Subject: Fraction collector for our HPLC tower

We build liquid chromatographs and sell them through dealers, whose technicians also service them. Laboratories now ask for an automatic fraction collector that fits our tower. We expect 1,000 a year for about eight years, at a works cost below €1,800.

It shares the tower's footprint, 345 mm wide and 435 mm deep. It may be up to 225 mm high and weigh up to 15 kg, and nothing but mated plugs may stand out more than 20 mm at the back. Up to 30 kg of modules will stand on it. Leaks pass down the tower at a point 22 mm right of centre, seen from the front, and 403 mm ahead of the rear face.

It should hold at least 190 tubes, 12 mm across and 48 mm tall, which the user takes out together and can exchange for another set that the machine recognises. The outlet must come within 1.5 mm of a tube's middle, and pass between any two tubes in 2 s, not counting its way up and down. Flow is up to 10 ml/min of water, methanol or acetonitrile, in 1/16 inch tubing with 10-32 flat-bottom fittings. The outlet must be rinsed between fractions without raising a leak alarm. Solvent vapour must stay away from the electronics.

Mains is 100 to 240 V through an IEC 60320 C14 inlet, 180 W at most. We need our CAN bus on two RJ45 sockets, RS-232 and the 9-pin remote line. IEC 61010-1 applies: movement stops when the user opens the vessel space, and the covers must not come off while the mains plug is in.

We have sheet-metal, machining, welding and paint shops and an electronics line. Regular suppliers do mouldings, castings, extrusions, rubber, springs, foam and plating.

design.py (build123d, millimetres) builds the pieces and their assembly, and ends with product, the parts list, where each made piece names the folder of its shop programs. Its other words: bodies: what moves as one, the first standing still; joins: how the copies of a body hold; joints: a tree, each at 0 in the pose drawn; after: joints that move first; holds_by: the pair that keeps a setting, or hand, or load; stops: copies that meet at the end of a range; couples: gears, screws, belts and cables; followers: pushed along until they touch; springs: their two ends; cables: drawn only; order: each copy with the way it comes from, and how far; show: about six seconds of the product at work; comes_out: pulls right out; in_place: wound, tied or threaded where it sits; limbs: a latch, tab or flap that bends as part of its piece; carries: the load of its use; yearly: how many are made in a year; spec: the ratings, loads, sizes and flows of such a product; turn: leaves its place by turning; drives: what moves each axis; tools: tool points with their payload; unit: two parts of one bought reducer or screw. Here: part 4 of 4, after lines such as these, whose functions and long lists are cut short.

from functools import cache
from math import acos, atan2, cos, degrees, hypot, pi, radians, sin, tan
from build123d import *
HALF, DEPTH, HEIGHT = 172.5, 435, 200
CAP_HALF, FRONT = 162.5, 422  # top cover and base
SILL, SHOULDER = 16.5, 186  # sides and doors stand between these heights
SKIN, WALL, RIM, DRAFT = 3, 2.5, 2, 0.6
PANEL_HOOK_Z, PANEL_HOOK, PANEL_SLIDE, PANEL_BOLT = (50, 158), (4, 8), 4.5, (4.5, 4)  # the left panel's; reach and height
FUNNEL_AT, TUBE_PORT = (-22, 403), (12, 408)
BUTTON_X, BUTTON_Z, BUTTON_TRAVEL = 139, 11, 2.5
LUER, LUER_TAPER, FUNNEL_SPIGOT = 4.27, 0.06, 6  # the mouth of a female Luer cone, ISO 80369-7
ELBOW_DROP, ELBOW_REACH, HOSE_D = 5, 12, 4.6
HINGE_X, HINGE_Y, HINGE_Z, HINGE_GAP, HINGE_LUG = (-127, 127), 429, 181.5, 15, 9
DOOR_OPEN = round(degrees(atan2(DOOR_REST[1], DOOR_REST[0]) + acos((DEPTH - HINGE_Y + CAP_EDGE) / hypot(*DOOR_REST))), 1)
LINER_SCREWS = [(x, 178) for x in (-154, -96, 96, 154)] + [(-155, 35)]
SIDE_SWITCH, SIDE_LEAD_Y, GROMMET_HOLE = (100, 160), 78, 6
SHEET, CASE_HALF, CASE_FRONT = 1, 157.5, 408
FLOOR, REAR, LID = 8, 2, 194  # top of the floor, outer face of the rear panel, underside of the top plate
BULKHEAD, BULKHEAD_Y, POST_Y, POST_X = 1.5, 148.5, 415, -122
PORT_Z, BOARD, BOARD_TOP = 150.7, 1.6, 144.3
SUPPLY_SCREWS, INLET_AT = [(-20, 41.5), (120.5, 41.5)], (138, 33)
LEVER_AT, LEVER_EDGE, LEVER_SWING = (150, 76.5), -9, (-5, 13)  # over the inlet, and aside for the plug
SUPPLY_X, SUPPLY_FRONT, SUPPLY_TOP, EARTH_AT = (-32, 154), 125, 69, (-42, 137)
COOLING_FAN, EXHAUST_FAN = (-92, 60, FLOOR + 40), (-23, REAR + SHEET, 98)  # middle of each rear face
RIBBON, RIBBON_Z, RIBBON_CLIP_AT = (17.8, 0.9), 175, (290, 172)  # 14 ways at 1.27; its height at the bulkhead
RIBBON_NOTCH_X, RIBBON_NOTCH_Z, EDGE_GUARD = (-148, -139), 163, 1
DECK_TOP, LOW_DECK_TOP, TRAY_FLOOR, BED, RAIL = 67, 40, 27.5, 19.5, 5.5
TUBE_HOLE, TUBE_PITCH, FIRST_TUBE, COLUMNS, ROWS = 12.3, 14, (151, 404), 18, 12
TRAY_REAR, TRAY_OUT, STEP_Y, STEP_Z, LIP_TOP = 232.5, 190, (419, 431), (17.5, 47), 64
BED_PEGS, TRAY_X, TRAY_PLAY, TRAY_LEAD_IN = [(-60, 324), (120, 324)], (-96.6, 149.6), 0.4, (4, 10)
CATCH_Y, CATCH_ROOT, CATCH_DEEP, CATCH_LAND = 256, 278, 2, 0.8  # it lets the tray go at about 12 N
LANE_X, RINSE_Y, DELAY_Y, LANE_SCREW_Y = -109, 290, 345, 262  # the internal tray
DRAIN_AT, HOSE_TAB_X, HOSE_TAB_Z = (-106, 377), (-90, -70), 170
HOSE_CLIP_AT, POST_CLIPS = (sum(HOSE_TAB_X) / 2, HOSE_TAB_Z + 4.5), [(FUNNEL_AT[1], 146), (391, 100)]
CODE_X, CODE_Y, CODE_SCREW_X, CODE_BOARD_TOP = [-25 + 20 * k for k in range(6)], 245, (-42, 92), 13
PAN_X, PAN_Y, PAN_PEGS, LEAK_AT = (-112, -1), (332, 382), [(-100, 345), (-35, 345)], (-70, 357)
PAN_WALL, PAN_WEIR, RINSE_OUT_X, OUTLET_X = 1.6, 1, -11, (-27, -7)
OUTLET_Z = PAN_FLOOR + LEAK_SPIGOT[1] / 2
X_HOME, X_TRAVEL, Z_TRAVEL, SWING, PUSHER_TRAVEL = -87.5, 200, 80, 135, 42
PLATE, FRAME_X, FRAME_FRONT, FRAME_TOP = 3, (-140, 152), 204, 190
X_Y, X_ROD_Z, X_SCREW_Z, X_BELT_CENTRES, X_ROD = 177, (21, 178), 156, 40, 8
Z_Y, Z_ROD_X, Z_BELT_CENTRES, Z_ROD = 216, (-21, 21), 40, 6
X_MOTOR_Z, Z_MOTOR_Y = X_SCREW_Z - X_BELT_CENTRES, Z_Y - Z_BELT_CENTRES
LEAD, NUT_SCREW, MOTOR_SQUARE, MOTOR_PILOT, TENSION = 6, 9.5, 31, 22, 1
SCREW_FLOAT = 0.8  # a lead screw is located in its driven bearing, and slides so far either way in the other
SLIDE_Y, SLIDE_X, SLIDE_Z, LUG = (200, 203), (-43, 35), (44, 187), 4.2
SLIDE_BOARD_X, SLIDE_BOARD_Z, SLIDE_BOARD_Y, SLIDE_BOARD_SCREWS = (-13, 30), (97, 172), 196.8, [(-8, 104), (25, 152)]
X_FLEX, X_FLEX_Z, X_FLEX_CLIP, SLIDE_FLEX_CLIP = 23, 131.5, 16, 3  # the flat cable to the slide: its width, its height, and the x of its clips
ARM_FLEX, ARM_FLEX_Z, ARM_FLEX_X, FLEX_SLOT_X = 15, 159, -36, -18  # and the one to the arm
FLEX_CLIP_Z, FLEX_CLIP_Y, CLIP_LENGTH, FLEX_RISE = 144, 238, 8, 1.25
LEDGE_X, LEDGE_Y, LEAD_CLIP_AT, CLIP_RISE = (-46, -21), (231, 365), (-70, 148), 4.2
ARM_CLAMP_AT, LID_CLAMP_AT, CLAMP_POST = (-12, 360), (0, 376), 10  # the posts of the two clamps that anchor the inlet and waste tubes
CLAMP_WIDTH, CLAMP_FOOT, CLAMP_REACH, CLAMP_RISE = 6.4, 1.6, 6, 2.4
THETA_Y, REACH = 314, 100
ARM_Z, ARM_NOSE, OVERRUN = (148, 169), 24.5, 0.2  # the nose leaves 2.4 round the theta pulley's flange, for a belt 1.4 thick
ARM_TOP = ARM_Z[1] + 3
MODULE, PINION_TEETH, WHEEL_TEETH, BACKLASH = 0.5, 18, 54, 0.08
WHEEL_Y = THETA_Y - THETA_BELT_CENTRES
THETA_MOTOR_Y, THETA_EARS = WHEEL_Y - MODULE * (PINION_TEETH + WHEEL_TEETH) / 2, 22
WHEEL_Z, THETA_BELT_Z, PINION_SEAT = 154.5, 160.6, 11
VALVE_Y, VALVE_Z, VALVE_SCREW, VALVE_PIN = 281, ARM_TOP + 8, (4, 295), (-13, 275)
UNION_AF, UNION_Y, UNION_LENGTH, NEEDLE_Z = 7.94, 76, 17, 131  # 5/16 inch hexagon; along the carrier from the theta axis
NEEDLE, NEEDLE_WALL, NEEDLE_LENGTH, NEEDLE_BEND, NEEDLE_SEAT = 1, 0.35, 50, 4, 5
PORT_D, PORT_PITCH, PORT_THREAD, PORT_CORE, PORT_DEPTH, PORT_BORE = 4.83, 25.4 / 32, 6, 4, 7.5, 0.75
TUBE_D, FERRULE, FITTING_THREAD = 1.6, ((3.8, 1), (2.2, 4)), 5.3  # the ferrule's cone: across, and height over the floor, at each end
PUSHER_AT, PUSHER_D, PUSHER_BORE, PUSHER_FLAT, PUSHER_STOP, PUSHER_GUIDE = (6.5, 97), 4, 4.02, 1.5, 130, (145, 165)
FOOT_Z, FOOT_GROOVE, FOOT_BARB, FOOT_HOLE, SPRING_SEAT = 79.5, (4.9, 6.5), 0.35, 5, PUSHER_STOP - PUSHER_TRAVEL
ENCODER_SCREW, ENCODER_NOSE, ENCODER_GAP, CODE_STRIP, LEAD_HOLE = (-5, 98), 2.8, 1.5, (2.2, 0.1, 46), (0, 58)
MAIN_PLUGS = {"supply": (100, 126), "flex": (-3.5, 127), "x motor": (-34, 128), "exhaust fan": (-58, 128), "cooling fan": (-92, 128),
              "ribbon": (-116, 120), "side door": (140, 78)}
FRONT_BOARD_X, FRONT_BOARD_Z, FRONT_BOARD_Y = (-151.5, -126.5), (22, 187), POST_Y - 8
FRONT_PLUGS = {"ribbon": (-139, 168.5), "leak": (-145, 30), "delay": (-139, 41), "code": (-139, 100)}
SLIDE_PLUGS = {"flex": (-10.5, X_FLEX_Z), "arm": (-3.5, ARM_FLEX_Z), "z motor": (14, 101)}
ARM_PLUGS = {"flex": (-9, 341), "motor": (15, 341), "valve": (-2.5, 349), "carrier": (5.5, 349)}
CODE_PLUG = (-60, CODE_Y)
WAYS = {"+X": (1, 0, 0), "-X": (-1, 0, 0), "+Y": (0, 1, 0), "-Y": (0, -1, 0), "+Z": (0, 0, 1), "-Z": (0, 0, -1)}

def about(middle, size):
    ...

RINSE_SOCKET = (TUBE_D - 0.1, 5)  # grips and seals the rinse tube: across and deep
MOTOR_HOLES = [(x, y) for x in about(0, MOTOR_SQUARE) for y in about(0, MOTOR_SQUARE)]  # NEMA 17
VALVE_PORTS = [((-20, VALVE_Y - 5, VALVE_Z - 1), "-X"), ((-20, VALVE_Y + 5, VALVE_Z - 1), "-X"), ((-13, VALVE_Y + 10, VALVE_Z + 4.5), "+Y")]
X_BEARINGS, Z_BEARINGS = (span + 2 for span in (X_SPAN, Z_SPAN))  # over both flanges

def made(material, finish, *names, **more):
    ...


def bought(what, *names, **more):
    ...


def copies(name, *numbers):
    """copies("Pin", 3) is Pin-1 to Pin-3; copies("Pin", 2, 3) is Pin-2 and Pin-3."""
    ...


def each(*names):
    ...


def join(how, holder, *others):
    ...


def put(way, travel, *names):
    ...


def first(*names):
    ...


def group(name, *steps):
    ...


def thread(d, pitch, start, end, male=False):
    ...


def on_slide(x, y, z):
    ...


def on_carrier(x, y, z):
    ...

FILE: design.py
def via(body, *points):
    """Points (x, y, z) or (x, y, z, way) of a cable on one body, measured like that body's pieces."""
    place = {"frame": lambda *at: list(at), "carrier": on_carrier}.get(body, on_slide)
    return [(body, place(*point[:3]), *point[3:]) for point in points]


def cable(d, finish, *stretches):
    """Where no way is given, the cable heads from the point before to the point after."""
    points = [point for stretch in stretches for point in stretch]
    heading = lambda k: [round(v, 2) for v in (Vector(points[k + 1][1]) - Vector(points[k - 1][1])).normalized()]
    return {"d": d, "finish": finish, "through": [[body, at, WAYS[way[0]] if way else heading(k)] for k, (body, at, *way) in enumerate(points)]}


def pair(d, apart, *stretches, colours=("red plastic", "black rubber")):
    """Two wires side by side."""
    shifted = lambda k: [(body, [v + k * shift / 2 for v, shift in zip(at, apart)], *way) for stretch in stretches for body, at, *way in stretch]
    return [cable(d, colour, shifted(k)) for k, colour in zip((-1, 1), colours)]


def fan_lead(*stretches):
    """Plus and the tachometer's wire, with the return between them."""
    return [*pair(1.2, (3.2, 0, 0), *stretches, colours=("red plastic", "yellow plastic")), cable(1.2, LEAD_BLACK, *stretches)]


def flat(width, body, *points, d=0.3, finish=None):
    """A flat cable at its true width, drawn by its edges and its middle. A point is (x, y, z, way, across); a body's name sets the body of those after it."""
    strands = {k: [] for k in (-1, 0, 1)}
    for point in points:
        if isinstance(point, str):
            body = point
            continue
        for k, strand in strands.items():
            strand += via(body, (*(Vector(point[:3]) + Vector(WAYS.get(point[4], point[4])) * k * (width - 1) / 2), point[3]))
    return [cable(d, finish or FLEX, strand) for strand in strands.values()]


def main_plug(name):
    return via("frame", (*MAIN_PLUGS[name], BOARD_TOP, "-Z"))


def front_plug(name):
    return via("frame", (FRONT_PLUGS[name][0], FRONT_BOARD_Y - BOARD, FRONT_PLUGS[name][1], "+Y"))


def slide_plug(name):
    return via("x slide", (SLIDE_PLUGS[name][0], SLIDE_BOARD_Y - BOARD, SLIDE_PLUGS[name][1], "+Y"))


def arm_plug(name):
    return via("z arm", (*ARM_PLUGS[name], ARM_Z[1] + 6 + BOARD, "-Z"))


def over_tube(column, row):
    """The X and theta values that bring the needle over a tube, with the carrier turned toward the side door."""
    x, y = FIRST_TUBE[0] - TUBE_PITCH * column, FIRST_TUBE[1] - TUBE_PITCH * row
    angle = acos((y - THETA_Y) / REACH)
    return {"x": round(x - REACH * sin(angle) - X_HOME, 2), "theta": round(-degrees(angle), 2)}


def fill(column, row, seconds):
    """The foot comes down on the deck, the needle dips through it, and both rise again."""
    touch = DECK_TOP - FOOT_Z + 0.2
    return [{"move": over_tube(column, row), "seconds": seconds}, {"move": {"z": touch}, "seconds": 0.2},
            {"move": {"z": touch - 36, "pusher": 36}, "seconds": 0.5}, {"move": {"z": touch, "pusher": 0}, "seconds": 0.5}, {"move": {"z": 0}, "seconds": 0.2}]


GREY, SMOKE, STEEL, DARK = "#e8e6df plastic", "#a9a9bd clear", "stainless steel", "#26272b plastic"
LEAD_BLACK, LEAD_GREY, FLEX, TUBE = "black rubber", "#9a9da0 plastic", "#b8742a plastic", "#ecebe4 plastic"
SUPPLY = "power supply 100-240 V to 24 V 150 W, fused, with C14 inlet and push switch"
STEPPER = "stepper motor NEMA 17 x 34, 24 V 1 A, 0.25 N m, with optical encoder"
ROUND_STEPPER = "stepper motor 36 round x 12.5, 24 V 0.6 A, 0.07 N m, with optical encoder"
X_SCREW, Z_SCREW = (f"lead screw 8 x {LEAD} x {span + 13 + SCREW_FLOAT:g}, ends finished, with anti-backlash nut" for span in (X_BEARINGS, Z_BEARINGS))
TORQUE_HINGE = "torque hinge insert 0.4 N m, barrel 5 with two flats and shaft 3 x 33 with a flat, hardened"  # the door's weight gives 0.26 N m in all
d_sub_threads = lambda pitch: [thread(3, 0.5, (x, 0, 0), (x, 7, 0)) for x in about(0, pitch)]
stud = lambda length: [thread(3, 0.5, (0, 0, 0), (0, 0, -length), True)]
locked_screws = lambda length, *names: bought(f"socket screw M3 x {length} with a locking patch", *names, material="steel", finish="zinc steel", grams=0.8, threads=stud(length))
push_rings = lambda d, name: bought(f"push-on clip for a {d} mm shaft", name, material="stainless spring steel 301", finish=STEEL, grams=0.1)
FLEX_X, FIXED_LEG, MOVING_LEG = MAIN_PLUGS["flex"][0], BULKHEAD_Y + BULKHEAD + PLATE + FLEX_RISE, SLIDE_BOARD_Y - BOARD - FLEX_RISE
HANGING_LEG, ON_LEDGE = SLIDE_Y[1] + FLEX_RISE, ARM_TOP + FLEX_RISE
ARM_TUBES, LID_TUBES = (ARM_CLAMP_AT[1] + CLAMP_REACH, ARM_Z[1] + CLAMP_POST + CLAMP_RISE), (LID_CLAMP_AT[1] + CLAMP_REACH, LID + SHEET - CLAMP_POST - CLAMP_RISE)
RIBBON_X, RIBBON_FOLD_X, RIBBON_LOW_Z = sum(RIBBON_NOTCH_X) / 2, MAIN_PLUGS["ribbon"][0] - 10, BOARD_TOP + 16
REAR_PARTS = each("Thermostat socket", "Remote socket", "Serial plug", "Setup switch", "Card socket") + copies("CAN jack", 2) + copies("DC outlet", 2) + copies("Board bracket", 2)

product = {
    "name": "HPLC automatic fraction collector",
    "yearly": 1000,
    "pieces": {
        **made("PC-ABS V0", GREY, "Top cover", "Base", "Left panel", "Right panel", "Side door", "Front door", "Switch rod", "Power button"),
        **made("PBT-GF30", GREY, "Door liner"),
        **made("PC", SMOKE, "Side window", "Front window"),
        **made("PC", "clear", "Light pipe"),
        **made("stainless steel 304", STEEL, "Chassis", "Top plate", "Bulkhead", "Front post", "Slot cover", "Safety lever", "Tray deck"),
        **made("stainless steel 316", STEEL, "Needle"),
        **made("stainless steel 316", STEEL, "Needle union", threads=[thread(PORT_D, PORT_PITCH, (0, 0, 0), (0, 0, -PORT_THREAD))]),
        **made("stainless steel 303", STEEL, "Tray post", "X rod", "Z rod", "Pivot", "Pusher rod"),
        **made("stainless steel 304", STEEL, "Pusher spring"),
        **made("PET", "#d9dcdc plastic", "Rating label", "Warning label"),
        **made("foam", "#3a3a3c plastic", "Lower foam", "Upper foam"),  # expanded polypropylene
        **made("PP", "#c9c9c4 plastic", "Tray base", "Tray", "Internal tray", "Leak pan", "Leak funnel", "Rinse funnel", "Air channel adapter", "Air channel plug", "Well plate adapter"),
        **made("silicone", "#b5523b plastic", "Funnel seal"),
        **made("galvanised steel DX51D", "zinc steel", "Transport frame"),
        **made("aluminium 5052-H32", "aluminium", "Arm cover"),
        **made("PBT-GF30", "#c4c2ba plastic", "X slide", "Z arm", "Carrier", "Hinge block", "Bearing retainer"),
        **made("acetal (POM)", "white plastic", "Pulley", "Theta wheel", "Theta pulley"),
        **made("PA6", DARK, "Pinion"),
        **made("FR4", "green plastic", "Main board", "Front board", "Slide board", "Arm board", "Tray code board"),
        **bought("ISO7045 M3x4", "Top plate screw", "Bulkhead screw", "Post screw", "Slot cover screw"),
        **bought("ISO7045 M3x5", "Panel screw", "Tray base screw"),
        **bought("ISO7045 M3x6", "Front board screw", "Arm board screw", "Clamp screw"),
        **bought("pan screw M4 x 8 with a captive washer", "Supply screw", "Bracket screw", material="steel", finish="zinc steel", grams=2.1, threads=[thread(4, 0.7, (0, 0, 0), (0, 0, -7.2), True)]),
        **bought("ISO7045 M3x8", "Tray screw"),
        **locked_screws(5, "Theta motor screw", "Carrier screw"), **locked_screws(6, "Frame screw", "X motor screw", "Z motor screw", "Hinge screw"),
        **push_rings(3, "Sensor ring"), **push_rings(5, "Pulley ring"), **push_rings(8, "Funnel ring"),
        **bought("STUD M4x8", "Earth stud"), **bought("ISO4032 M4", "Earth nut"),
        **bought("crimp ring terminal M4", "Earth terminal", material="copper", finish="tin", grams=0.7),
        **bought("toothed lock washer M4", "Earth washer", material="spring steel", finish="zinc steel", grams=0.2),
        **bought("ISO7380 M3x6", "Deck screw"), **bought("ISO7380 M3x4", "Corner screw", "Top flange screw"),
        **bought("ISO4762 M2.5x5", "Valve screw", "X retainer screw"),
        **bought("TAPPING 2.2x9.5", "Liner screw", "Nut screw", "Internal tray screw", "Delay sensor screw"),
        **bought("TAPPING 2.9x9.5", "Arm cover screw"),
        **bought("TAPPING 2.2x6.5", "Base screw", "Code board screw", "Slide board screw", "Encoder screw", "Z retainer screw"),
        **bought(TORQUE_HINGE, "Hinge pin", material="stainless steel 420", finish=STEEL, grams=1.8),
        **bought(TORQUE_HINGE, "Hinge barrel", material="stainless steel 420", finish=STEEL, grams=0.9),
        **bought("ISO2338 4x20", "Wheel pin"), **bought("ISO2338 3x6", "Frame dowel"), **bought("ISO2338 1.5x8", "Pusher key"), **bought("RIVET 3x2", "Lever rivet"), **bought("MAGNET 6x3", "Door magnet"),
        **bought("STANDOFF M3x8", "Post standoff"), **bought("STANDOFF M3x6", "Arm standoff"), **bought(f"STANDOFF M3x{CLAMP_POST}", "Clamp standoff"),
        **bought("DIN6799 6", "X rod clip"), **bought("DIN6799 4", "Z rod clip"), **bought("DIN6799 3.2", "Screw clip", "Pusher clip"), **bought("DIN6799 8", "Pivot clip"),
        **bought("wave washer 10.2 x 13.8 x 0.2, 1.3 free, 25 N at 0.6", "Pivot washer", material="spring steel", finish="blackened steel", grams=0.1),
        **bought("BEARING 6900", "Pivot bearing outer", "Pivot bearing inner"),
        **bought("flanged ball bearing F625ZZ", "Screw bearing outer", material="steel", finish="steel", grams=3.5),
        **bought("flanged ball bearing F625ZZ", "Screw bearing inner", material="steel", finish="steel", grams=1.5),
        **bought("flanged steel bush 8 x 10 x 5.5, lined with PTFE", "X bush", material="steel", finish="tin", grams=1.7),
        **bought("flanged steel bush 6 x 8 x 8, lined with PTFE", "Z bush", material="steel", finish="tin", grams=1.7),
        **bought(f"self-adhesive clip for flat cable {X_FLEX} wide", "Wide cable clip", material="PA6", finish="white plastic", grams=0.5),
        **bought(f"self-adhesive clip for flat cable {ARM_FLEX} wide", "Narrow cable clip", material="PA6", finish="white plastic", grams=0.4),
        **bought("self-adhesive cable clip 5", "Cable clip", material="PA6", finish="white plastic", grams=0.3),
        **bought("self-adhesive clip for ribbon cable, 14 ways", "Ribbon clip", material="PA6", finish="white plastic", grams=0.4),
        **bought("lined P-clip 3 for an M3 screw", "Tube clamp", material="PA6", finish="white plastic", grams=0.2),
        **bought("elbow, male Luer to a barb for hose of 3 inside", "Hose elbow", material="PP", finish="white plastic", grams=0.3),
        **bought("self-gripping rubber edge guard for a 1.5 mm panel, 62 long", "Edge guard", material="rubber EPDM", finish="black rubber", grams=0.5),
        **bought("oblong rubber grommet 57 x 16.5 for a 3 mm panel", "Port grommet", material="rubber EPDM", finish="black rubber", grams=2.5),
        **bought("rubber grommet 6 for a 1 mm panel", "Lead grommet", material="rubber EPDM", finish="black rubber", grams=0.2),
        **bought("rubber grommet 6 for a 2 mm panel", "Tube grommet", material="rubber EPDM", finish="black rubber", grams=0.2),
        **bought(X_SCREW, "X screw", material="stainless steel 304", finish=STEEL, grams=100),
        **bought(X_SCREW, "X nut", material="acetal (POM)", finish=DARK, grams=3),
        **bought(Z_SCREW, "Z screw", material="stainless steel 304", finish=STEEL, grams=50),
        **bought(Z_SCREW, "Z nut", material="acetal (POM)", finish=DARK, grams=3),
        **bought(STEPPER, "Stepper stator", material="steel", finish="aluminium", grams=175, threads=[thread(3, 0.5, (x, y, 0), (x, y, -5)) for x, y in MOTOR_HOLES]),
        **bought(STEPPER, "Stepper rotor", material="steel", finish="steel", grams=55),
        **bought(STEPPER, "Stepper encoder", material="PC", finish=DARK, grams=12),
        **bought(ROUND_STEPPER, "Theta stator", material="steel", finish="zinc steel", grams=48),
        **bought(ROUND_STEPPER, "Theta rotor", material="steel", finish="steel", grams=15),
        **bought(ROUND_STEPPER, "Theta encoder", material="PC", finish=DARK, grams=6),
        **bought("toothed belt GT2 120 x 6", "X belt", "Z belt", material="rubber", finish="black rubber", grams=1),
        **bought("toothed belt GT2 180 x 6", "Theta belt", material="rubber", finish="black rubber", grams=1.5),
        **bought("3/2 solenoid valve 24 V 2.5 W, PEEK, 15 microlitres, 6 bar, 10-32 flat-bottom ports", "Diverter valve", material="stainless steel 316", finish="#b9a98a plastic", grams=55,
                 threads=[thread(PORT_D, PORT_PITCH, at, tuple(Vector(at) - Vector(WAYS[way]) * PORT_THREAD)) for at, way in VALVE_PORTS]),
        **bought("finger-tight flangeless nut 10-32 for 1/16 inch tube, PEEK", "Fitting", material="PPSU", finish="#b9a98a plastic", grams=0.4,
                 threads=[thread(PORT_D, PORT_PITCH, (0, 0, 2), (0, 0, -FITTING_THREAD), True)]),
        **bought("flangeless ferrule for 1/16 inch tube in a 10-32 flat-bottom port", "Ferrule", material="PTFE", finish="#5b8fc7 plastic", grams=0.05),
        **bought("reflective optical encoder module 5 V, 150 lines an inch, gap 1.5", "Pusher encoder", material="PC", finish=DARK, grams=1),
        **bought("reflective code strip 2.2 x 46, 150 lines an inch, self-adhesive", "Code strip", material="PET", finish="chrome", grams=0.02),
        **bought("flow-through delay sensor, 654 nm LED and photodiode, 5 V", "Delay sensor", material="PP", finish="#8d8f92 plastic", grams=15),
        **bought("leak sensor, self-heated 220 ohm thermistor bead on a carrier", "Leak sensor", material="PP", finish=DARK, grams=2),
        **bought("reed switch 24 V 0.5 A, self-adhesive", "Side door switch", material="ABS", finish=DARK, grams=2),
        **bought("fan 80 x 25, 24 V 2 W, with tachometer lead", "Cooling fan", material="PBT-GF30", finish=DARK, grams=85),
        **bought("fan 50 x 15, 24 V 1 W, with tachometer lead", "Exhaust fan", material="PBT-GF30", finish=DARK, grams=28),
        **bought(SUPPLY, "Power supply", material="steel", finish="zinc steel", grams=1480, threads=[thread(4, 0.7, (x, REAR + SHEET, z), (x, 11, z)) for x, z in SUPPLY_SCREWS]),
        **bought(SUPPLY, "Mains inlet", material="PA6-GF30 V0", finish="#15161a plastic", grams=15),
        **bought(SUPPLY, "Switch plunger", material="PA6-GF30 V0", finish="white plastic", grams=2),
        **bought("D-sub socket, 26 pins high density, right angle", "Thermostat socket", material="steel", finish="nickel", inside=DARK, grams=12, threads=d_sub_threads(33.3)),
        **bought("D-sub socket, 9 pins, right angle", "Remote socket", material="steel", finish="nickel", inside=DARK, grams=9, threads=d_sub_threads(25)),
        **bought("D-sub plug, 9 pins, right angle", "Serial plug", material="steel", finish="nickel", inside="brass", grams=9, threads=d_sub_threads(25)),
        **bought("D-sub jack screw M3, brass", "Brass jack screw", material="brass C360", finish="brass", grams=1, threads=stud(6)),
        **bought("D-sub jack screw M3, nickel-plated", "Steel jack screw", material="steel", finish="nickel", grams=1, threads=stud(6)),
        **bought("hexagon post 8 x 35 with an M3 stud", "X home flag", material="brass C360", finish="nickel", grams=16, threads=stud(3)),
        **bought("RJ45 jack, shielded", "CAN jack", material="PBT-GF30", finish="nickel", inside="#15161a plastic", grams=4),
        **bought("DC jack 2 mm, board mount", "DC outlet", material="PBT-GF30", finish="#1b2029 plastic", grams=2),
        **bought("DIP switch, 8 ways, piano type", "Setup switch", material="PBT-GF30", finish="#b02a26 plastic", grams=2),
        **bought("socket strip 2 x 5, right angle, raised", "Card socket", material="PBT-GF30", finish=DARK, grams=3),
        **bought("solder-in angle block M4", "Board bracket", material="brass C360", finish="tin", grams=3.5,
                 threads=[thread(4, 0.7, (0, 0, PORT_Z - BOARD_TOP), (0, 6, PORT_Z - BOARD_TOP))]),
    },
    "bodies": {
        "frame": ["Chassis-1"],
        "door": each("Front door", "Front window", "Door liner", "Door magnet") + copies("Hinge barrel", 2) + copies("Liner screw", len(LINER_SCREWS)),
        "tray": each("Tray") + copies("Tray deck", 2) + copies("Tray post", 4) + copies("Tray screw", 4) + copies("Deck screw", 4),
        "lever": each("Safety lever"),
        "button": each("Switch plunger", "Switch rod", "Power button"),
        "x rotor": each("Stepper rotor-1", "Pulley-2", "Pulley ring-2"),
        "x screw": each("X screw", "Pulley-1", "Pulley ring-1") + copies("Screw clip", 2) + copies("Screw bearing inner", 2),
        "x slide": each("X slide", "X nut", "Stepper stator-2", "Stepper encoder-2", "Z belt", "Slide board", "Wide cable clip-2", "Narrow cable clip-1", "Bearing retainer-2")
        + copies("X bush", 3) + copies("Z retainer screw", 2)
        + copies("Nut screw", 2) + copies("Z rod", 2) + copies("Z rod clip", 4) + copies("Screw bearing outer", 3, 4) + copies("Z motor screw", 4) + copies("Slide board screw", 2),
        "z rotor": each("Stepper rotor-2", "Pulley-4", "Pulley ring-4"),
        "z screw": each("Z screw", "Pulley-3", "Pulley ring-3") + copies("Screw clip", 3, 4) + copies("Screw bearing inner", 3, 4),
        "z arm": each("Z arm", "Z nut", "Arm cover", "Theta stator", "Theta encoder", "Wheel pin", "Theta belt", "Diverter valve", "Valve screw", "Arm board", "Narrow cable clip-2")
        + each("Clamp standoff", "Tube clamp", "Clamp screw")
        + copies("Z bush", 4) + copies("Nut screw", 3, 4) + copies("Arm cover screw", 4) + copies("Theta motor screw", 2) + copies("Pivot bearing outer", 2) + copies("Fitting", 3)
        + copies("Ferrule", 3) + copies("Arm standoff", 2) + copies("Arm board screw", 2),
        "theta rotor": each("Theta rotor", "Pinion"),
        "theta wheel": each("Theta wheel"),
        "carrier": each("Carrier", "Pivot", "Theta pulley", "Pivot washer", "Pivot clip", "Needle union", "Needle", "Fitting-4", "Ferrule-4", "Pusher encoder", "Encoder screw", "Pusher key")
        + copies("Pivot bearing inner", 2) + copies("Carrier screw", 2),
        "pusher": each("Pusher rod", "Pusher spring", "Code strip", "Well plate adapter") + copies("Pusher clip", 2),
    },
    "joins": [
        *join("snap", "Top plate", "Top cover"), *join("snap", "Left panel", "Side door"), *join("snap", "Side door", "Side window"), *join("snap", "Front door", "Front window"),
        *join("snap", "Top cover", "Tube grommet"), *join("snap", "Chassis", "Lead grommet"), *join("snap", "Switch plunger", "Switch rod"), *join("snap", "Carrier", "Needle union"),
        *join("snap", "Transport frame", "Port grommet"), *join("clamp", "Bulkhead", "Edge guard"), *join("snap", "Pusher rod", "Well plate adapter"),
        *join("glue", "Top cover", "Light pipe"), *join("glue", "Switch rod", "Power button"), *join("glue", "Door liner", "Door magnet-1"), *join("glue", "Side door", "Door magnet-2"),
        *join("glue", "Chassis", "Rating label", "Warning label", "Side door switch", "Ribbon clip"), *join("solder", "Main board", *REAR_PARTS),
        *join("glue", "Transport frame", "Wide cable clip-1", "Cable clip-1"), *join("glue", "Slide board", "Wide cable clip-2"), *join("glue", "X slide", "Narrow cable clip-1"),
        *join("glue", "Arm cover", "Narrow cable clip-2"), *join("glue", "Top plate", "Cable clip-2"), *join("glue", "Front post", *copies("Cable clip", 3, 4)), *join("glue", "Pusher rod", "Code strip"),
        *join("weld", "Needle union", "Needle"),  # by laser, so that the drawn tube stays hard
        # Bushes and bearings are pressed into reamed seats, up to a flange or shoulder, and can be pressed out again.
        *join("press", "Transport frame", *copies("Screw bearing outer", 2), *copies("Frame dowel", 2)), *join("press", "X slide", *copies("Screw bearing outer", 3, 4), *copies("X bush", 3)),
        *join("press", "Z arm", *copies("Z bush", 4), *copies("Pivot bearing outer", 2)), *join("press", "Arm cover", "Wheel pin"), *join("press", "Carrier", "Pusher key"),
        # Where a press fit in plastic carries torque it has a flat; the silicone seal holds by its squeeze.
        *join("press", "Door liner", *copies("Hinge barrel", 2)), *join("press", "Hinge block-1", "Hinge pin-1"), *join("press", "Hinge block-2", "Hinge pin-2"),
        *join("press", "X screw", "Pulley-1", "Screw bearing inner-1"), *join("press", "Z screw", "Pulley-3", "Screw bearing inner-3"),
        *join("press", "Stepper rotor-1", "Pulley-2"), *join("press", "Stepper rotor-2", "Pulley-4"), *join("press", "Theta rotor", "Pinion"),
        *join("press", "Pivot", "Theta pulley", "Pivot bearing inner-1"), *join("press", "Rinse funnel", "Funnel seal"), *join("press", "Leak funnel", "Hose elbow"),
        *join("press", "Chassis", "Earth stud"), *join("press", "Front post", *copies("Post standoff", 2)), *join("press", "Arm cover", *copies("Arm standoff", 2), "Clamp standoff-1"),
        *join("press", "Top plate", "Clamp standoff-2"),
        *[[ring, shaft, "clamp"] for ring, shaft in zip(copies("Pulley ring", 4), each("X screw", "Stepper rotor-1", "Z screw", "Stepper rotor-2"))],
        *join("clamp", "Leak funnel", "Funnel ring-1"), *join("clamp", "Rinse funnel", "Funnel ring-2"), *join("clamp", "Leak pan", *copies("Sensor ring", 2)),
        *join("rests", "Air channel adapter", "Air channel plug"),
    ],
    "joints": [
        {"name": "x", "type": "slide", "on": "frame", "moves": "x slide", "at": on_slide(0, X_Y, X_ROD_Z[1]), "axis": [1, 0, 0], "range": [0, X_TRAVEL]},
        # With the 50 mm needle that is fitted, the controller stops Z at 52 mm, or when the pusher's encoder counts 40 of its 42 mm: the tip is then 1.5 mm over the tray's floor,
        # or 38 mm down in a 48 mm tube. The last 28 mm serve the 20 mm needle, which comes with its own shorter pusher, over plates on a tray without decks.
        {"name": "z", "type": "slide", "on": "x slide", "moves": "z arm", "at": on_slide(Z_ROD_X[1], Z_Y, ARM_Z[0]), "axis": [0, 0, 1], "range": [-Z_TRAVEL, 0]},
        {"name": "theta", "type": "hinge", "on": "z arm", "moves": "carrier", "at": on_carrier(0, 0, ARM_Z[0] + 5), "axis": [0, 0, 1], "range": [-SWING, SWING], "after": {"x": X_TRAVEL / 2}},
        # The pusher rises only as the arm comes down on a vessel, so its rod stays under the top plate.
        {"name": "pusher", "type": "slide", "on": "carrier", "moves": "pusher", "at": on_carrier(*PUSHER_AT, sum(PUSHER_GUIDE) / 2), "axis": [0, 0, 1], "range": [0, PUSHER_TRAVEL],
         "after": {"x": LANE_X + REACH - X_HOME, "theta": 90, "z": -17}},
        {"name": "x screw", "type": "hinge", "on": "frame", "moves": "x screw", "at": [FRAME_X[0], X_Y, X_SCREW_Z], "axis": [1, 0, 0]},
        {"name": "x rotor", "type": "hinge", "on": "frame", "moves": "x rotor", "at": [FRAME_X[0] + 5, X_Y, X_MOTOR_Z], "axis": [1, 0, 0]},
        {"name": "z screw", "type": "hinge", "on": "x slide", "moves": "z screw", "at": on_slide(0, Z_Y, SLIDE_Z[0] + 2), "axis": [0, 0, 1]},
        {"name": "z rotor", "type": "hinge", "on": "x slide", "moves": "z rotor", "at": on_slide(0, Z_MOTOR_Y, SLIDE_Z[0] + 7), "axis": [0, 0, 1]},
        {"name": "theta wheel", "type": "hinge", "on": "z arm", "moves": "theta wheel", "at": on_slide(0, WHEEL_Y, THETA_BELT_Z), "axis": [0, 0, 1]},
        {"name": "theta rotor", "type": "hinge", "on": "z arm", "moves": "theta rotor", "at": on_slide(0, THETA_MOTOR_Y, ARM_TOP + 1), "axis": [0, 0, 1]},
        {"name": "door", "type": "hinge", "on": "frame", "moves": "door", "at": [HINGE_X[1], HINGE_Y, HINGE_Z], "axis": [1, 0, 0], "range": [0, DOOR_OPEN],
         "holds_by": ["Hinge pin-1", "Hinge barrel-1"]},
        {"name": "tray", "type": "slide", "on": "frame", "moves": "tray", "at": [26, 320, BED], "axis": [0, 1, 0], "range": [0, TRAY_OUT], "comes_out": True, "after": {"door": DOOR_OPEN},
         "holds_by": each("Tray base", "Tray")},
        {"name": "lever", "type": "hinge", "on": "frame", "moves": "lever", "at": [LEVER_AT[0], REAR, LEVER_AT[1]], "axis": [0, -1, 0], "range": list(LEVER_SWING),
         "holds_by": ["Lever rivet-1", "Safety lever-1"]},
        {"name": "button", "type": "slide", "on": "frame", "moves": "button", "at": [BUTTON_X, SUPPLY_FRONT - 5, BUTTON_Z], "axis": [0, -1, 0], "range": [0, BUTTON_TRAVEL]},
    ],
    "limbs": [{"name": "tray catch", "of": "Tray base-1", "box": [[TRAY_X[1] - 2.2, CATCH_Y - 3.5, BED - WALL - 0.5], [153, CATCH_ROOT, BED + RAIL + 0.5]],
               "at": [151.25, CATCH_ROOT, BED], "axis": [0, 0, 1], "range": [0, 6]}],
    "followers": [{"joint": "tray catch", "between": ["tray catch", "Tray-1"], "toward": -1}],
    "stops": [
        {"joint": "door", "at": DOOR_OPEN, "between": each("Front door", "Top cover")}, {"joint": "door", "at": 0, "between": each("Front door", "Right panel")},
        {"joint": "x", "at": 0, "between": each("X slide", "Transport frame")}, {"joint": "x", "at": X_TRAVEL, "between": each("X bush-2", "Transport frame")},
        {"joint": "z", "at": 0, "between": ["Z bush-2", "X slide-1"]}, {"joint": "z", "at": -Z_TRAVEL, "between": ["Z bush-1", "X slide-1"]},
        {"joint": "tray", "at": 0, "between": each("Tray", "Tray base")},
        {"joint": "pusher", "at": 0, "between": each("Pusher clip", "Carrier")}, {"joint": "pusher", "at": PUSHER_TRAVEL, "between": each("Pusher clip-2", "Carrier")},
        *[{"joint": "lever", "at": at, "between": each("Safety lever", "Chassis")} for at in LEVER_SWING],
        *[{"joint": "button", "at": at, "between": each("Switch plunger", "Power supply")} for at in (0, BUTTON_TRAVEL)],
    ],
    "couples": [
        {"follows": "x screw", "drive": "x", "ratio": -360 / LEAD, "between": each("X screw", "X nut"), "unit": True},
        {"follows": "x rotor", "drive": "x screw", "between": ["Pulley-2", "Pulley-1"], "belt": "X belt-1"},
        {"follows": "z screw", "drive": "z", "ratio": -360 / LEAD, "between": each("Z screw", "Z nut"), "unit": True},
        {"follows": "z rotor", "drive": "z screw", "between": ["Pulley-4", "Pulley-3"], "belt": "Z belt-1"},
        {"follows": "theta wheel", "drive": "theta", "between": each("Theta wheel", "Theta pulley"), "belt": "Theta belt-1"},
        {"follows": "theta rotor", "drive": "theta wheel", "ratio": -WHEEL_TEETH / PINION_TEETH, "between": each("Pinion", "Theta wheel")},
    ],
    # 0.12 N m on a lead of 6 at 50% gives 60 N; 0.05 N m through 9 to 1 at 90% gives 0.4 N m.
    "drives": [
        {"joint": "x", "by": ["Stepper stator-1", "Stepper rotor-1"], "rated": 60, "peak": 120, "speed": 150},
        {"joint": "z", "by": ["Stepper stator-2", "Stepper rotor-2"], "rated": 60, "peak": 120, "speed": 80},
        {"joint": "theta", "by": each("Theta stator", "Theta rotor"), "rated": 0.4, "peak": 0.55, "speed": 180},
    ],
    "tools": [{"on": "Needle-1", "at": on_carrier(0, REACH, NEEDLE_Z - NEEDLE_LENGTH), "payload_kg": 0.1}],
    "carries": [{"on": ["Tray-1"], "newtons": 25}],  # 215 full tubes
    "springs": [{"copy": "Pusher spring-1", "from": ["pusher", on_carrier(*PUSHER_AT, SPRING_SEAT)], "to": ["carrier", on_carrier(*PUSHER_AT, PUSHER_GUIDE[0])]}],
    # Rails: the supply gives 24 V, 6 A (1.3 A used, 3 A with all motors at their peak); the main board makes 5 V, 1 A and 3.3 V, 0.2 A from it.
    # Fuses on the main board: 24 V to the flat cables 0.25 A, 5 V to the flat cables, the ribbon and the card 0.5 A each, fans 0.5 A, outlets 1 A, thermostat socket 0.1 A.
    # X motor, 1 A, and its encoder: driver U4, by its own lead. Z motor, 1 A, and theta motor, 0.6 A, with their encoders: drivers U6 and U5, by the flat cables.
    # Valve, 0.1 A: switch Q1, by the flat cables. Exhaust and cooling fan: Q2 and Q3, by their leads, whose third wire tells the processor that they turn. The drives have no brakes.
    # The three home sensors (analogue inputs) and the pusher's encoder reach the processor by the flat cables; lamp, front door, and the leak, delay and code sensors
    # (analogue inputs) by the ribbon. A thermistor on the main board gives the leak sensor its ambient reference.
    # The supply's earth goes to the chassis by its own wire and stud. Inlet and waste tubes end at the top cover, where the lab's tubes would go on
    # The lab's waste hoses go on the leak pan's two outlets. The remote socket's lines are open drains, Q4 to Q11, with 2k2 to 5 V.
    # Either door's sensor disables the three drivers through gate U7, whatever the processor does; the power button cuts the mains.
    # Three loops roll between clips, and are drawn by their ends: the X cable on edge (165 mm, radius 20), the arm's cable hanging (125 mm, radius 13),
    # and the inlet and waste tubes, lying flat between their two clamps (170 mm
    "cables": [
        *pair(1.8, (4, 0, 0), via("frame", (100, SUPPLY_FRONT, 58, "+Y"), (100, 141, 76, "+Z"), (100, 144, 152, "+Z"), (100, 135, 162, "-Y")), main_plug("supply")),

        cable(2.6, "#9db82a plastic", via("frame", (0, SUPPLY_FRONT, 14, "+Y"), (-10, 136, 12), (EARTH_AT[0] + 14, EARTH_AT[1], FLOOR + 1.8, "-X"))),  # earth
        *fan_lead(via("frame", (-123, COOLING_FAN[1] + 25, 78, "+Y"), (-104, 128, 77), (-100, 142, 95, "+Z"), (-94, 143, 150, "+Z"), (-93, 136, 158, "-Y")), main_plug("cooling fan")),
        *fan_lead(via("frame", (-42, EXHAUST_FAN[1] + 15, 114, "+Y"), (-42, 134, 116, "+Y"), (-42, 144.5, 126, "+Z"), (-42, 144, 139, "+Z"), (-55, 139, 157)), main_plug("exhaust fan")),
        *pair(1, (0.8, 0.8, 1), via("frame", (CASE_HALF + 2.5, SIDE_SWITCH[0] - 8, SIDE_SWITCH[1], "-Y"), (CASE_HALF + 5, 83, 160, "-Y"), (CASE_HALF + 1.5, SIDE_LEAD_Y, 160, "-X"),
                                    (CASE_HALF - 2.5, SIDE_LEAD_Y, 160, "-X"), (148, SIDE_LEAD_Y, 158)), main_plug("side door")),
        *pair(1.8, (0, 1.8, 0), via("frame", (-112, 159, X_MOTOR_Z + 20, "+Z"), (-98, 157.2, 147, "+X"), (-52, 157.2, 147, "+X")), via("frame", (-41, 155, 150), (-38, 140, 156)), main_plug("x motor")),
        cable(2, LEAD_GREY, via("frame", (-97, 168, X_MOTOR_Z + 12, "+Z"), (-92, 161, 144), (-80, 157.2, 149.2, "+X"), (-52, 157.2, 149.2, "+X"), (-36, 158, 154), (-31, 146, 156, "-Y"),
                                (-30, 128, BOARD_TOP, "-Z"))),
        *flat(X_FLEX, "frame", (*MAIN_PLUGS["flex"], BOARD_TOP + 0.3, "+Y", "+X"), (FLEX_X, 147, 147.2, "+Y", "+X"), (FLEX_X, 153.5, 147.2, "+Y", "+X"), (FLEX_X, 155.6, 145, "-Z", "+X"),
              (FLEX_X, 155.2, X_FLEX_Z + 1.5, "-Z", (1, 0, -1)), (FLEX_X + 1.5, 155, X_FLEX_Z, "+X", (1, 0, -1)), (X_FLEX_CLIP - 4.2, FIXED_LEG, X_FLEX_Z, "+X", "-Z"),
              (X_FLEX_CLIP + 5, FIXED_LEG, X_FLEX_Z, "+X", "-Z"), "x slide", (SLIDE_FLEX_CLIP + 5, MOVING_LEG, X_FLEX_Z, "-X", "-Z"), (SLIDE_FLEX_CLIP - 5, MOVING_LEG, X_FLEX_Z, "-X", "-Z"),
              (SLIDE_PLUGS["flex"][0], MOVING_LEG + 1, X_FLEX_Z, "-X", "-Z")),
        *flat(ARM_FLEX, "x slide", (SLIDE_PLUGS["arm"][0], MOVING_LEG + 1, ARM_FLEX_Z, "-X", "+Z"), (-14.5, MOVING_LEG + 0.5, ARM_FLEX_Z, "-X", "+Z"), (FLEX_SLOT_X, 199, ARM_FLEX_Z, "+Y", "+Z"),
              (FLEX_SLOT_X, 202, ARM_FLEX_Z, "+Y", "+Z"), (FLEX_SLOT_X - 3, HANGING_LEG, ARM_FLEX_Z, "-X", "+Z"), (ARM_FLEX_X + 1.5, HANGING_LEG, ARM_FLEX_Z, "-X", (-1, 0, 1)),
              (ARM_FLEX_X, HANGING_LEG, ARM_FLEX_Z - 1.5, "-Z", (-1, 0, 1)), (ARM_FLEX_X, HANGING_LEG, FLEX_CLIP_Z - 5, "-Z", "-X"),
              "z arm", (ARM_FLEX_X, LEDGE_Y[0] - 1, ARM_Z[1] - 10, "+Z", "-X"), (ARM_FLEX_X, LEDGE_Y[0] - 1, ARM_TOP - 1, "+Z", "-X"), (ARM_FLEX_X, LEDGE_Y[0] + 1.5, ON_LEDGE, "+Y", "-X"),
              (ARM_FLEX_X, ARM_PLUGS["flex"][1] - 1.5, ON_LEDGE, "+Y", (-1, 1, 0)), (ARM_FLEX_X + 1.5, ARM_PLUGS["flex"][1], ON_LEDGE, "+X", (-1, 1, 0)),
              (-20, ARM_PLUGS["flex"][1], ARM_Z[1] + 8.3, "+X", "+Y"), (*ARM_PLUGS["flex"], ARM_Z[1] + 7.9, "+X", "+Y")),
        *pair(1.8, (1.4, 0, 1.6), via("x slide", (20, 180, 70, "+X"), (28, 179, 82, "+Z"), (22, 180, 99), (14, 188, 101, "+Y")), slide_plug("z motor")),
        cable(2, LEAD_GREY, via("x slide", (8, 172, 93, "+Z"), (9, 180, 103, "+Y"), (9, SLIDE_BOARD_Y - BOARD, 101, "+Y"))),
        *pair(1.4, (1, 0, 1.2), via("z arm", (17, THETA_MOTOR_Y + 6, 181, "+X"), (26, 262, 179, "+Y"), (26, 300, 177, "+Y"), (22, 320, 182), (16, 333, 186)), arm_plug("motor")),
        cable(1.6, LEAD_GREY, via("z arm", (12, THETA_MOTOR_Y + 7, 187, "+X"), (25, 268, 186, "+Y"), (24, 305, 186, "+Y"), (17, 338, 187), (15, 344, ARM_Z[1] + 6 + BOARD, "-Z"))),
        *pair(0.9, (1.1, 0, 0), via("z arm", (17, VALVE_Y + 7.5, VALVE_Z + 2, "+Y"), (10, 316, 186), (-1, 343, 186)), arm_plug("valve")),
        cable(1.2, LEAD_BLACK, via("carrier", (0, 87, 146.5, "-Y"), (0, 63, 147.5, "-Y"), (*LEAD_HOLE, 143, "-Z"), (2.5, 50, 138, "-Y"), (2.5, 18, 138, "-Y"), (1.5, 5, 137.5, "-Y"), (1.4, 0, 143, "+Z")),
              via("z arm", (1.4, THETA_Y, 174, "+Z"), (2, 323, 183), (5, 343, 184)), arm_plug("carrier")),
        *flat(RIBBON[0], "frame", (*MAIN_PLUGS["ribbon"], BOARD_TOP, "+Z", "+Y"), (RIBBON_FOLD_X + 15, MAIN_PLUGS["ribbon"][1], RIBBON_LOW_Z - 4, "+Z", "+Y"),
              (RIBBON_FOLD_X + 11.5, MAIN_PLUGS["ribbon"][1], RIBBON_LOW_Z, "-X", "+Y"), (RIBBON_FOLD_X + 1.5, MAIN_PLUGS["ribbon"][1], RIBBON_LOW_Z, "-X", (1, 1, 0)),
              (RIBBON_FOLD_X, MAIN_PLUGS["ribbon"][1] + 1.5, RIBBON_LOW_Z, "+Y", (1, 1, 0)), (RIBBON_FOLD_X, 137, RIBBON_LOW_Z, "+Y", "+X"), (RIBBON_FOLD_X, 141, RIBBON_LOW_Z + 4, "+Z", "+X"),
              (RIBBON_FOLD_X, 141, RIBBON_Z - 1.5, "+Z", (1, 0, 1)), (RIBBON_FOLD_X - 1.5, 141, RIBBON_Z, "-X", (1, 0, 1)), (RIBBON_X + 4, 141, RIBBON_Z, "-X", "+Z"),
              (RIBBON_X, 145, RIBBON_Z, "+Y", "+Z"), (RIBBON_X, 153, RIBBON_Z, "+Y", "+Z"), (-151, 170, RIBBON_Z, "+Y", "+Z"), (-151, 215, RIBBON_Z - 1, "+Y", "+Z"),
              *[(SHEET - CASE_HALF + FLEX_RISE, y, RIBBON_CLIP_AT[1], "+Y", "+Z") for y in about(RIBBON_CLIP_AT[0], CLIP_LENGTH + 2)], (-151, 365, 169.5, "+Y", "+Z"),
              *[(FRONT_PLUGS["ribbon"][0], FRONT_BOARD_Y - BOARD - back, FRONT_PLUGS["ribbon"][1], "+Y", "+Z") for back in (12, 0)], d=RIBBON[1], finish=LEAD_GREY),
        *pair(0.9, (0.7, 1, 0), via("frame", (LEAK_AT[0] - 12, LEAK_AT[1], 12, "-X"), (-108, LEAK_AT[1], 13.25, "-X"), (-124, LEAK_AT[1], 13.25, "-X"), (-141, 380, 24)), front_plug("leak")),
        cable(2, LEAD_BLACK, via("frame", (LANE_X - 9, DELAY_Y, 55, "-X"), (-136, 368, 50)), front_plug("delay")),
        cable(2, LEAD_GREY, via("frame", (CODE_PLUG[0], CODE_Y, CODE_BOARD_TOP + 1.2, "-X"), (-122, CODE_Y, 11, "-X"), (-145, 270, 14, "+Y"), (-148, 345, 50), (-142, 385, 97)), front_plug("code")),
        *[cable(TUBE_D, TUBE, via("frame", (TUBE_PORT[0] + k, TUBE_PORT[1], SHOULDER + RIM, "-Z"), (TUBE_PORT[0] + k - 4, 405, 179 - k), (-6, 400, 177 - k, "-X"), (-15, 391, 180 - k, "-Y"),
                              *[(x, LID_TUBES[0], LID_TUBES[1] - k * TUBE_D / 2, "+X") for x in about(LID_CLAMP_AT[0], CLAMP_WIDTH + 2)]),
                via("z arm", *[(x, ARM_TUBES[0], ARM_TUBES[1] - k * TUBE_D / 2, "-X") for x in about(ARM_CLAMP_AT[0], CLAMP_WIDTH + 2)[::-1]], (-38 + 1.5 * k, 345, 180 - k, "-Y"),
                    (-40 + 2 * k, VALVE_Y + 5 * k + 10, VALVE_Z - 1, "-Y"), (-29, VALVE_Y + 5 * k, VALVE_Z - 1, "+X"))) for k in (-1, 1)],  # inlet and waste
        cable(TUBE_D, TUBE, via("z arm", (-13, VALVE_Y + 19, VALVE_Z + 4.5, "+Y"), (-5, 311, 183), (-1.2, THETA_Y, 173, "-Z")),
              via("carrier", (-1.2, 0, 143, "-Z"), (-1.5, 6, 137.5, "+Y"), (-1.5, 46, 137, "+Y"), (0, UNION_Y - 9, NEEDLE_Z, "+Y"))),
        cable(TUBE_D, TUBE, via("frame", (LANE_X, RINSE_Y, STEP_Z[1] - 9, "-Z"), (LANE_X, 302, 27, "+Y"), (LANE_X, 331, 30, "+Y"), (LANE_X, DELAY_Y - 2, STEP_Z[1] - RIM, "+Z"))),
        cable(TUBE_D, TUBE, via("frame", (LANE_X, DELAY_Y + 2, STEP_Z[1] - RIM, "-Z"), (-107, 359, 29), (DRAIN_AT[0], 369, 19), (-98, 372, 12, "+X"), (RINSE_OUT_X - 9, 370, OUTLET_Z, "+X"),
                             (RINSE_OUT_X, 379, OUTLET_Z, "+Y"), (RINSE_OUT_X, PAN_Y[1] - PAN_WALL + RINSE_SOCKET[1], OUTLET_Z, "+Y"))),  # the rinse drain, into its own outlet
        # The leak hose falls all the way, clipped over the pusher's reach and down the post.
        cable(HOSE_D, TUBE, via("frame", (FUNNEL_AT[0] - ELBOW_REACH, FUNNEL_AT[1], SHOULDER + RIM - FUNNEL_SPIGOT - ELBOW_DROP, "-X"),
                                *[(x, FUNNEL_AT[1], HOSE_CLIP_AT[1], "-X") for x in about(HOSE_CLIP_AT[0], CLIP_LENGTH + 2)[::-1]],
                                *[(POST_X + CLIP_RISE, y, end, "-Z") for y, z in POST_CLIPS for end in about(z, CLIP_LENGTH + 2)[::-1]], (*DRAIN_AT, 52, "-Z"), (*DRAIN_AT, FLOOR + 5, "-Z"))),
    ],
    # The pivot is pressed into its lower bearing while the upper seat is empty, so that a tube backs the inner ring; the upper bearing then slides over it, pressed by its outer ring.
    # The theta wheel lies loose until the cover's pin enters it; pushed toward the pivot, it gives the slack to drop the belt past the pulley's flange.
    # All leads are plugged into the main board before the upper foam covers it.
    "order": [
        group("carrier", first("Carrier"), group("needle", first("Needle union"), put("+Y", 10, "Needle")), put("-Z", 20, "@needle"), put("-Y", 10, "Ferrule-4"), put("-Y", 10, "Fitting-4"),
              put("-X", 12, "Pusher key"), put("-Y", 10, "Pusher encoder"), put("+Z", 10, "Encoder screw"),
              group("pusher", first("Pusher rod"), put("-Y", 5, "Code strip"), put("+Y", 12, "Pusher clip-2"), put("-Z", 10, "Well plate adapter"), put("+Z", 85, "Pusher spring")),
              put("-Z", 90, "@pusher"), put("+Y", 12, "Pusher clip-1")),
        group("arm cover", first("Arm cover"), put("-Z", 12, *copies("Arm standoff", 2), "Clamp standoff-1"), put("+Z", 25, "Wheel pin"), put("+Z", 25, "Theta stator", "Theta rotor", "Theta encoder"),
              put("+Z", 25, *copies("Theta motor screw", 2)), put("-Z", 12, "Pinion"), put("+Z", 10, "Arm board"), put("+Z", 10, *copies("Arm board screw", 2)),
              put("+Z", 10, "Narrow cable clip-2", "Tube clamp-1"), put("+Z", 10, "Clamp screw-1")),
        group("arm", first("Z arm"), put("-Z", 10, "Z bush-1", "Z bush-3"), put("+Z", 10, "Z bush-2", "Z bush-4"),
              put("-Z", 10, "Pivot bearing outer-1", "Pivot bearing inner-1"), put("-Z", 30, "Pivot"), put("+Z", 20, "Pivot bearing outer-2", "Pivot bearing inner-2"),
              put("+Z", 15, "Pivot washer"), put("+Z", 15, "Theta pulley"), put("-X", 15, "Pivot clip"), put("+Z", 20, "Theta wheel"), {"put": ["Theta belt-1"], "in_place": "wound"},
              put("+Z", 25, "@arm cover"), put("+Z", 25, *copies("Arm cover screw", 4)), put("+Z", 25, "Diverter valve"), put("+Z", 25, "Valve screw"),
              put("-X", 10, *copies("Ferrule", 2)), put("-X", 10, *copies("Fitting", 2)), put("+Y", 10, "Ferrule-3"), put("+Y", 10, "Fitting-3"),
              put("-Z", 10, "@carrier"), put("-Z", 20, *copies("Carrier screw", 2)),
              put("-Z", 50, "Z screw", "Z nut"), put("-Z", 20, *copies("Nut screw", 3, 4))),
        group("slide", first("X slide"), put("-X", 10, "X bush-1"), put("+X", 10, *copies("X bush", 2, 3)),
              {"put": each("Stepper stator-2", "Stepper rotor-2", "Stepper encoder-2"), "path": [[0, -0.5, 0], [0, 0, 18], [0, -60, 0]]}, put("-Z", 30, *copies("Z motor screw", 4)),
              put("-Y", 45, "Slide board"), put("-Y", 45, *copies("Slide board screw", 2)), put("-Y", 45, "Wide cable clip-2"), put("+Y", 10, "Narrow cable clip-1"),
              put("+Y", 40, "@arm"), put("+Z", 155, *copies("Z rod", 2)), put("+Y", 20, *copies("Z rod clip", 4)),
              put("-Z", 20, "Screw bearing outer-3", "Screw bearing inner-3"), put("+Z", 15, "Screw bearing outer-4", "Screw bearing inner-4"), put("+X", 12, *copies("Screw clip", 3, 4)),
              put("-Z", 20, "Bearing retainer-2"), put("-Z", 20, *copies("Z retainer screw", 2)),
              put("-Z", 20, "Pulley-3", "Pulley-4"), put("-Z", 5, *copies("Pulley ring", 3, 4)), {"put": ["Z belt-1"], "in_place": "wound"}, put("-X", 300, "X screw", "X nut"), put("-X", 20, *copies("Nut screw", 2))),
        group("transport", first("Transport frame"), put("+Y", 10, *copies("Frame dowel", 2), "Port grommet", "Wide cable clip-1", "Cable clip-1"),
              put("+X", 20, "Stepper stator-1", "Stepper rotor-1", "Stepper encoder-1"), put("-X", 20, *copies("X motor screw", 4)),
              put("+Y", 25, "X home flag"), put("+Y", 60, "@slide"), put("+X", 305, *copies("X rod", 2)), put("+Y", 15, *copies("X rod clip", 4)),
              put("-X", 20, "Screw bearing outer-1", "Screw bearing inner-1"), put("+X", 15, "Screw bearing outer-2", "Screw bearing inner-2"), put("+Y", 12, *copies("Screw clip", 2)),
              put("-X", 20, "Bearing retainer-1"), put("-X", 20, *copies("X retainer screw", 2)),
              put("-X", 20, "Pulley-1", "Pulley-2"), put("-X", 5, *copies("Pulley ring", 2)), {"put": ["X belt-1"], "in_place": "wound"}),
        group("lower foam", first("Lower foam"), put("-Y", 20, "Exhaust fan"), put("-Z", 90, "Cooling fan")),
        group("bulkhead", first("Bulkhead"), put("+Z", 30, "Edge guard")),
        group("main board", first("Main board"), put("+Z", 15, *REAR_PARTS)),
        group("tray base", first("Tray base"), put("-Z", 15, "Tray code board"), put("-Z", 15, *copies("Code board screw", 2))),
        group("leak pan", first("Leak pan"), put("+Z", 10, "Leak sensor"), put("+Z", 5, *copies("Sensor ring", 2))),
        group("post", first("Front post"), put("+Y", 12, *copies("Post standoff", 2)), put("-Y", 30, "Front board"), put("-Y", 30, *copies("Front board screw", 2)),
              put("+X", 10, *copies("Cable clip", 3, 4))),
        group("internal tray", first("Internal tray"), put("+Z", 12, "Rinse funnel"), put("-Z", 30, "Funnel ring-2"), put("+Z", 8, "Funnel seal"),
              put("+Z", 10, "Delay sensor"), put("+Z", 20, "Delay sensor screw")),
        group("tray", first("Tray"), put("+Z", 35, "Tray deck-1"), put("+Z", 30, *copies("Tray post", 4)), put("-Z", 25, *copies("Tray screw", 4)), put("+Z", 10, "Tray deck-2"),
              put("+Z", 10, *copies("Deck screw", 4))),
        group("door shell", first("Front door"), put("+Y", 15, "Front window")),
        group("lid", first("Top plate"), put("+Z", 12, "Clamp standoff-2"), put("-Z", 10, "Tube clamp-2"), put("-Z", 10, "Clamp screw-2"), put("-Y", 10, "Cable clip-2"),
              put("-Z", 12, *copies("Hinge block", 2)), put("-Z", 20, *copies("Hinge screw", 8)), put("+Y", 20, "Door liner"), put("-Y", 10, "Door magnet-1"),
              put("-X", 45, "Hinge pin-1", "Hinge barrel-1"), put("+X", 45, "Hinge pin-2", "Hinge barrel-2"), put("+Y", 20, "@door shell"),
              put("-Y", 15, "Liner screw-2"), put("-Y", 15, "Liner screw-1", *copies("Liner screw", 3, len(LINER_SCREWS)))),
        group("side door", first("Side door"), put("+X", 15, "Side window"), put("-X", 10, "Door magnet-2")),
        group("top cover", first("Top cover"), put("+Z", 20, "Leak funnel"), put("-Z", 10, "Funnel ring-1"), put("-Z", 10, "Hose elbow"), put("+Z", 15, "Tube grommet"), put("-Y", 8, "Light pipe")),
        first("Chassis"), put("-X", 10, *copies("Corner screw", 3)), put("+X", 10, *copies("Corner screw", 4, 6)),
        put("-Y", 10, "Rating label", "Warning label"), put("+X", 10, "Side door switch", "Ribbon clip"),
        put("+X", 10, "Lead grommet"), put("-Z", 10, "Earth stud"),
        put("-Y", 15, "Slot cover"), put("+Y", 12, *copies("Slot cover screw", 2)),
        put("-Z", 20, "Base"), put("+Z", 12, *copies("Base screw", 4)),
        {"put": each("Power supply", "Mains inlet", "Switch plunger"), "path": [[0, 0, 3], [0, 15, 0], [0, 0, 200]]}, put("-Y", 10, *copies("Supply screw", 2)),
        put("+Z", 10, "Earth terminal"), put("+Z", 10, "Earth washer"), put("+Z", 10, "Earth nut"),
        {"put": ["@lower foam"], "path": [[0, 15, 0], [0, 0, 200]]},
        {"put": ["@main board"], "path": [[0, 22, 0], [0, 0, 60]]}, put("-Y", 10, *copies("Brass jack screw", 4), *copies("Steel jack screw", 2), *copies("Bracket screw", 2)),
        put("+Z", 200, "@bulkhead"), put("-X", 15, *copies("Bulkhead screw", 2)), put("+X", 15, *copies("Bulkhead screw", 3, 4)),
        put("+Z", 20, "Air channel adapter"), put("+Z", 20, "@leak pan"), put("+Z", 30, "@tray base"), put("+Z", 25, *copies("Tray base screw", 4)), put("+Z", 10, "Air channel plug"),
        {"put": ["@transport"], "path": [[0, 3.5, 0], [0, 0, 200]]}, put("+Y", 15, *copies("Frame screw", 4)), put("+Y", 300, "Switch rod"), put("+Y", 12, "Power button"),
        put("+Y", 40, "@post"), put("-X", 15, *copies("Post screw", 2)), put("+Z", 60, "Upper foam"),
        put("+Y", 210, "@internal tray"), put("+Z", 35, "Internal tray screw"), put("+Y", 210, "@tray"),
        put("+Y", 440, "@lid"), put("-X", 15, *copies("Top plate screw", 3)), put("+X", 15, *copies("Top plate screw", 4, 5)), put("+Z", 15, *copies("Top flange screw", 4)),
        put("-X", 20, "Right panel"), put("-X", 25, *copies("Panel screw", 3, 5)), put("+Z", 40, "@top cover"),
        {"put": ["Left panel-1"], "path": [[0, -PANEL_SLIDE, 0], [20, 0, 0]]}, put("+X", 25, *copies("Panel screw", 2)), put("-Y", 10, "Safety lever"), put("-Y", 10, "Lever rivet"),
        {"put": ["@side door"], "turn": {"at": [CAP_HALF, 0, SHOULDER], "axis": [0, -1, 0], "angle": 5.6}, "path": [[0, 0, -3.6], [20, 0, 0]]},
    ],
    "show": [*fill(3, 1, 1.1), *fill(4, 9, 0.7), {"move": {"x": 0, "theta": 0}, "seconds": 0.9}, {"move": {"door": 155}, "seconds": 0.9}],
    "spec": {"size": [2 * HALF, DEPTH + 10, HEIGHT + 1], "grams": 13500, "volts": 230, "watts": 180},
}
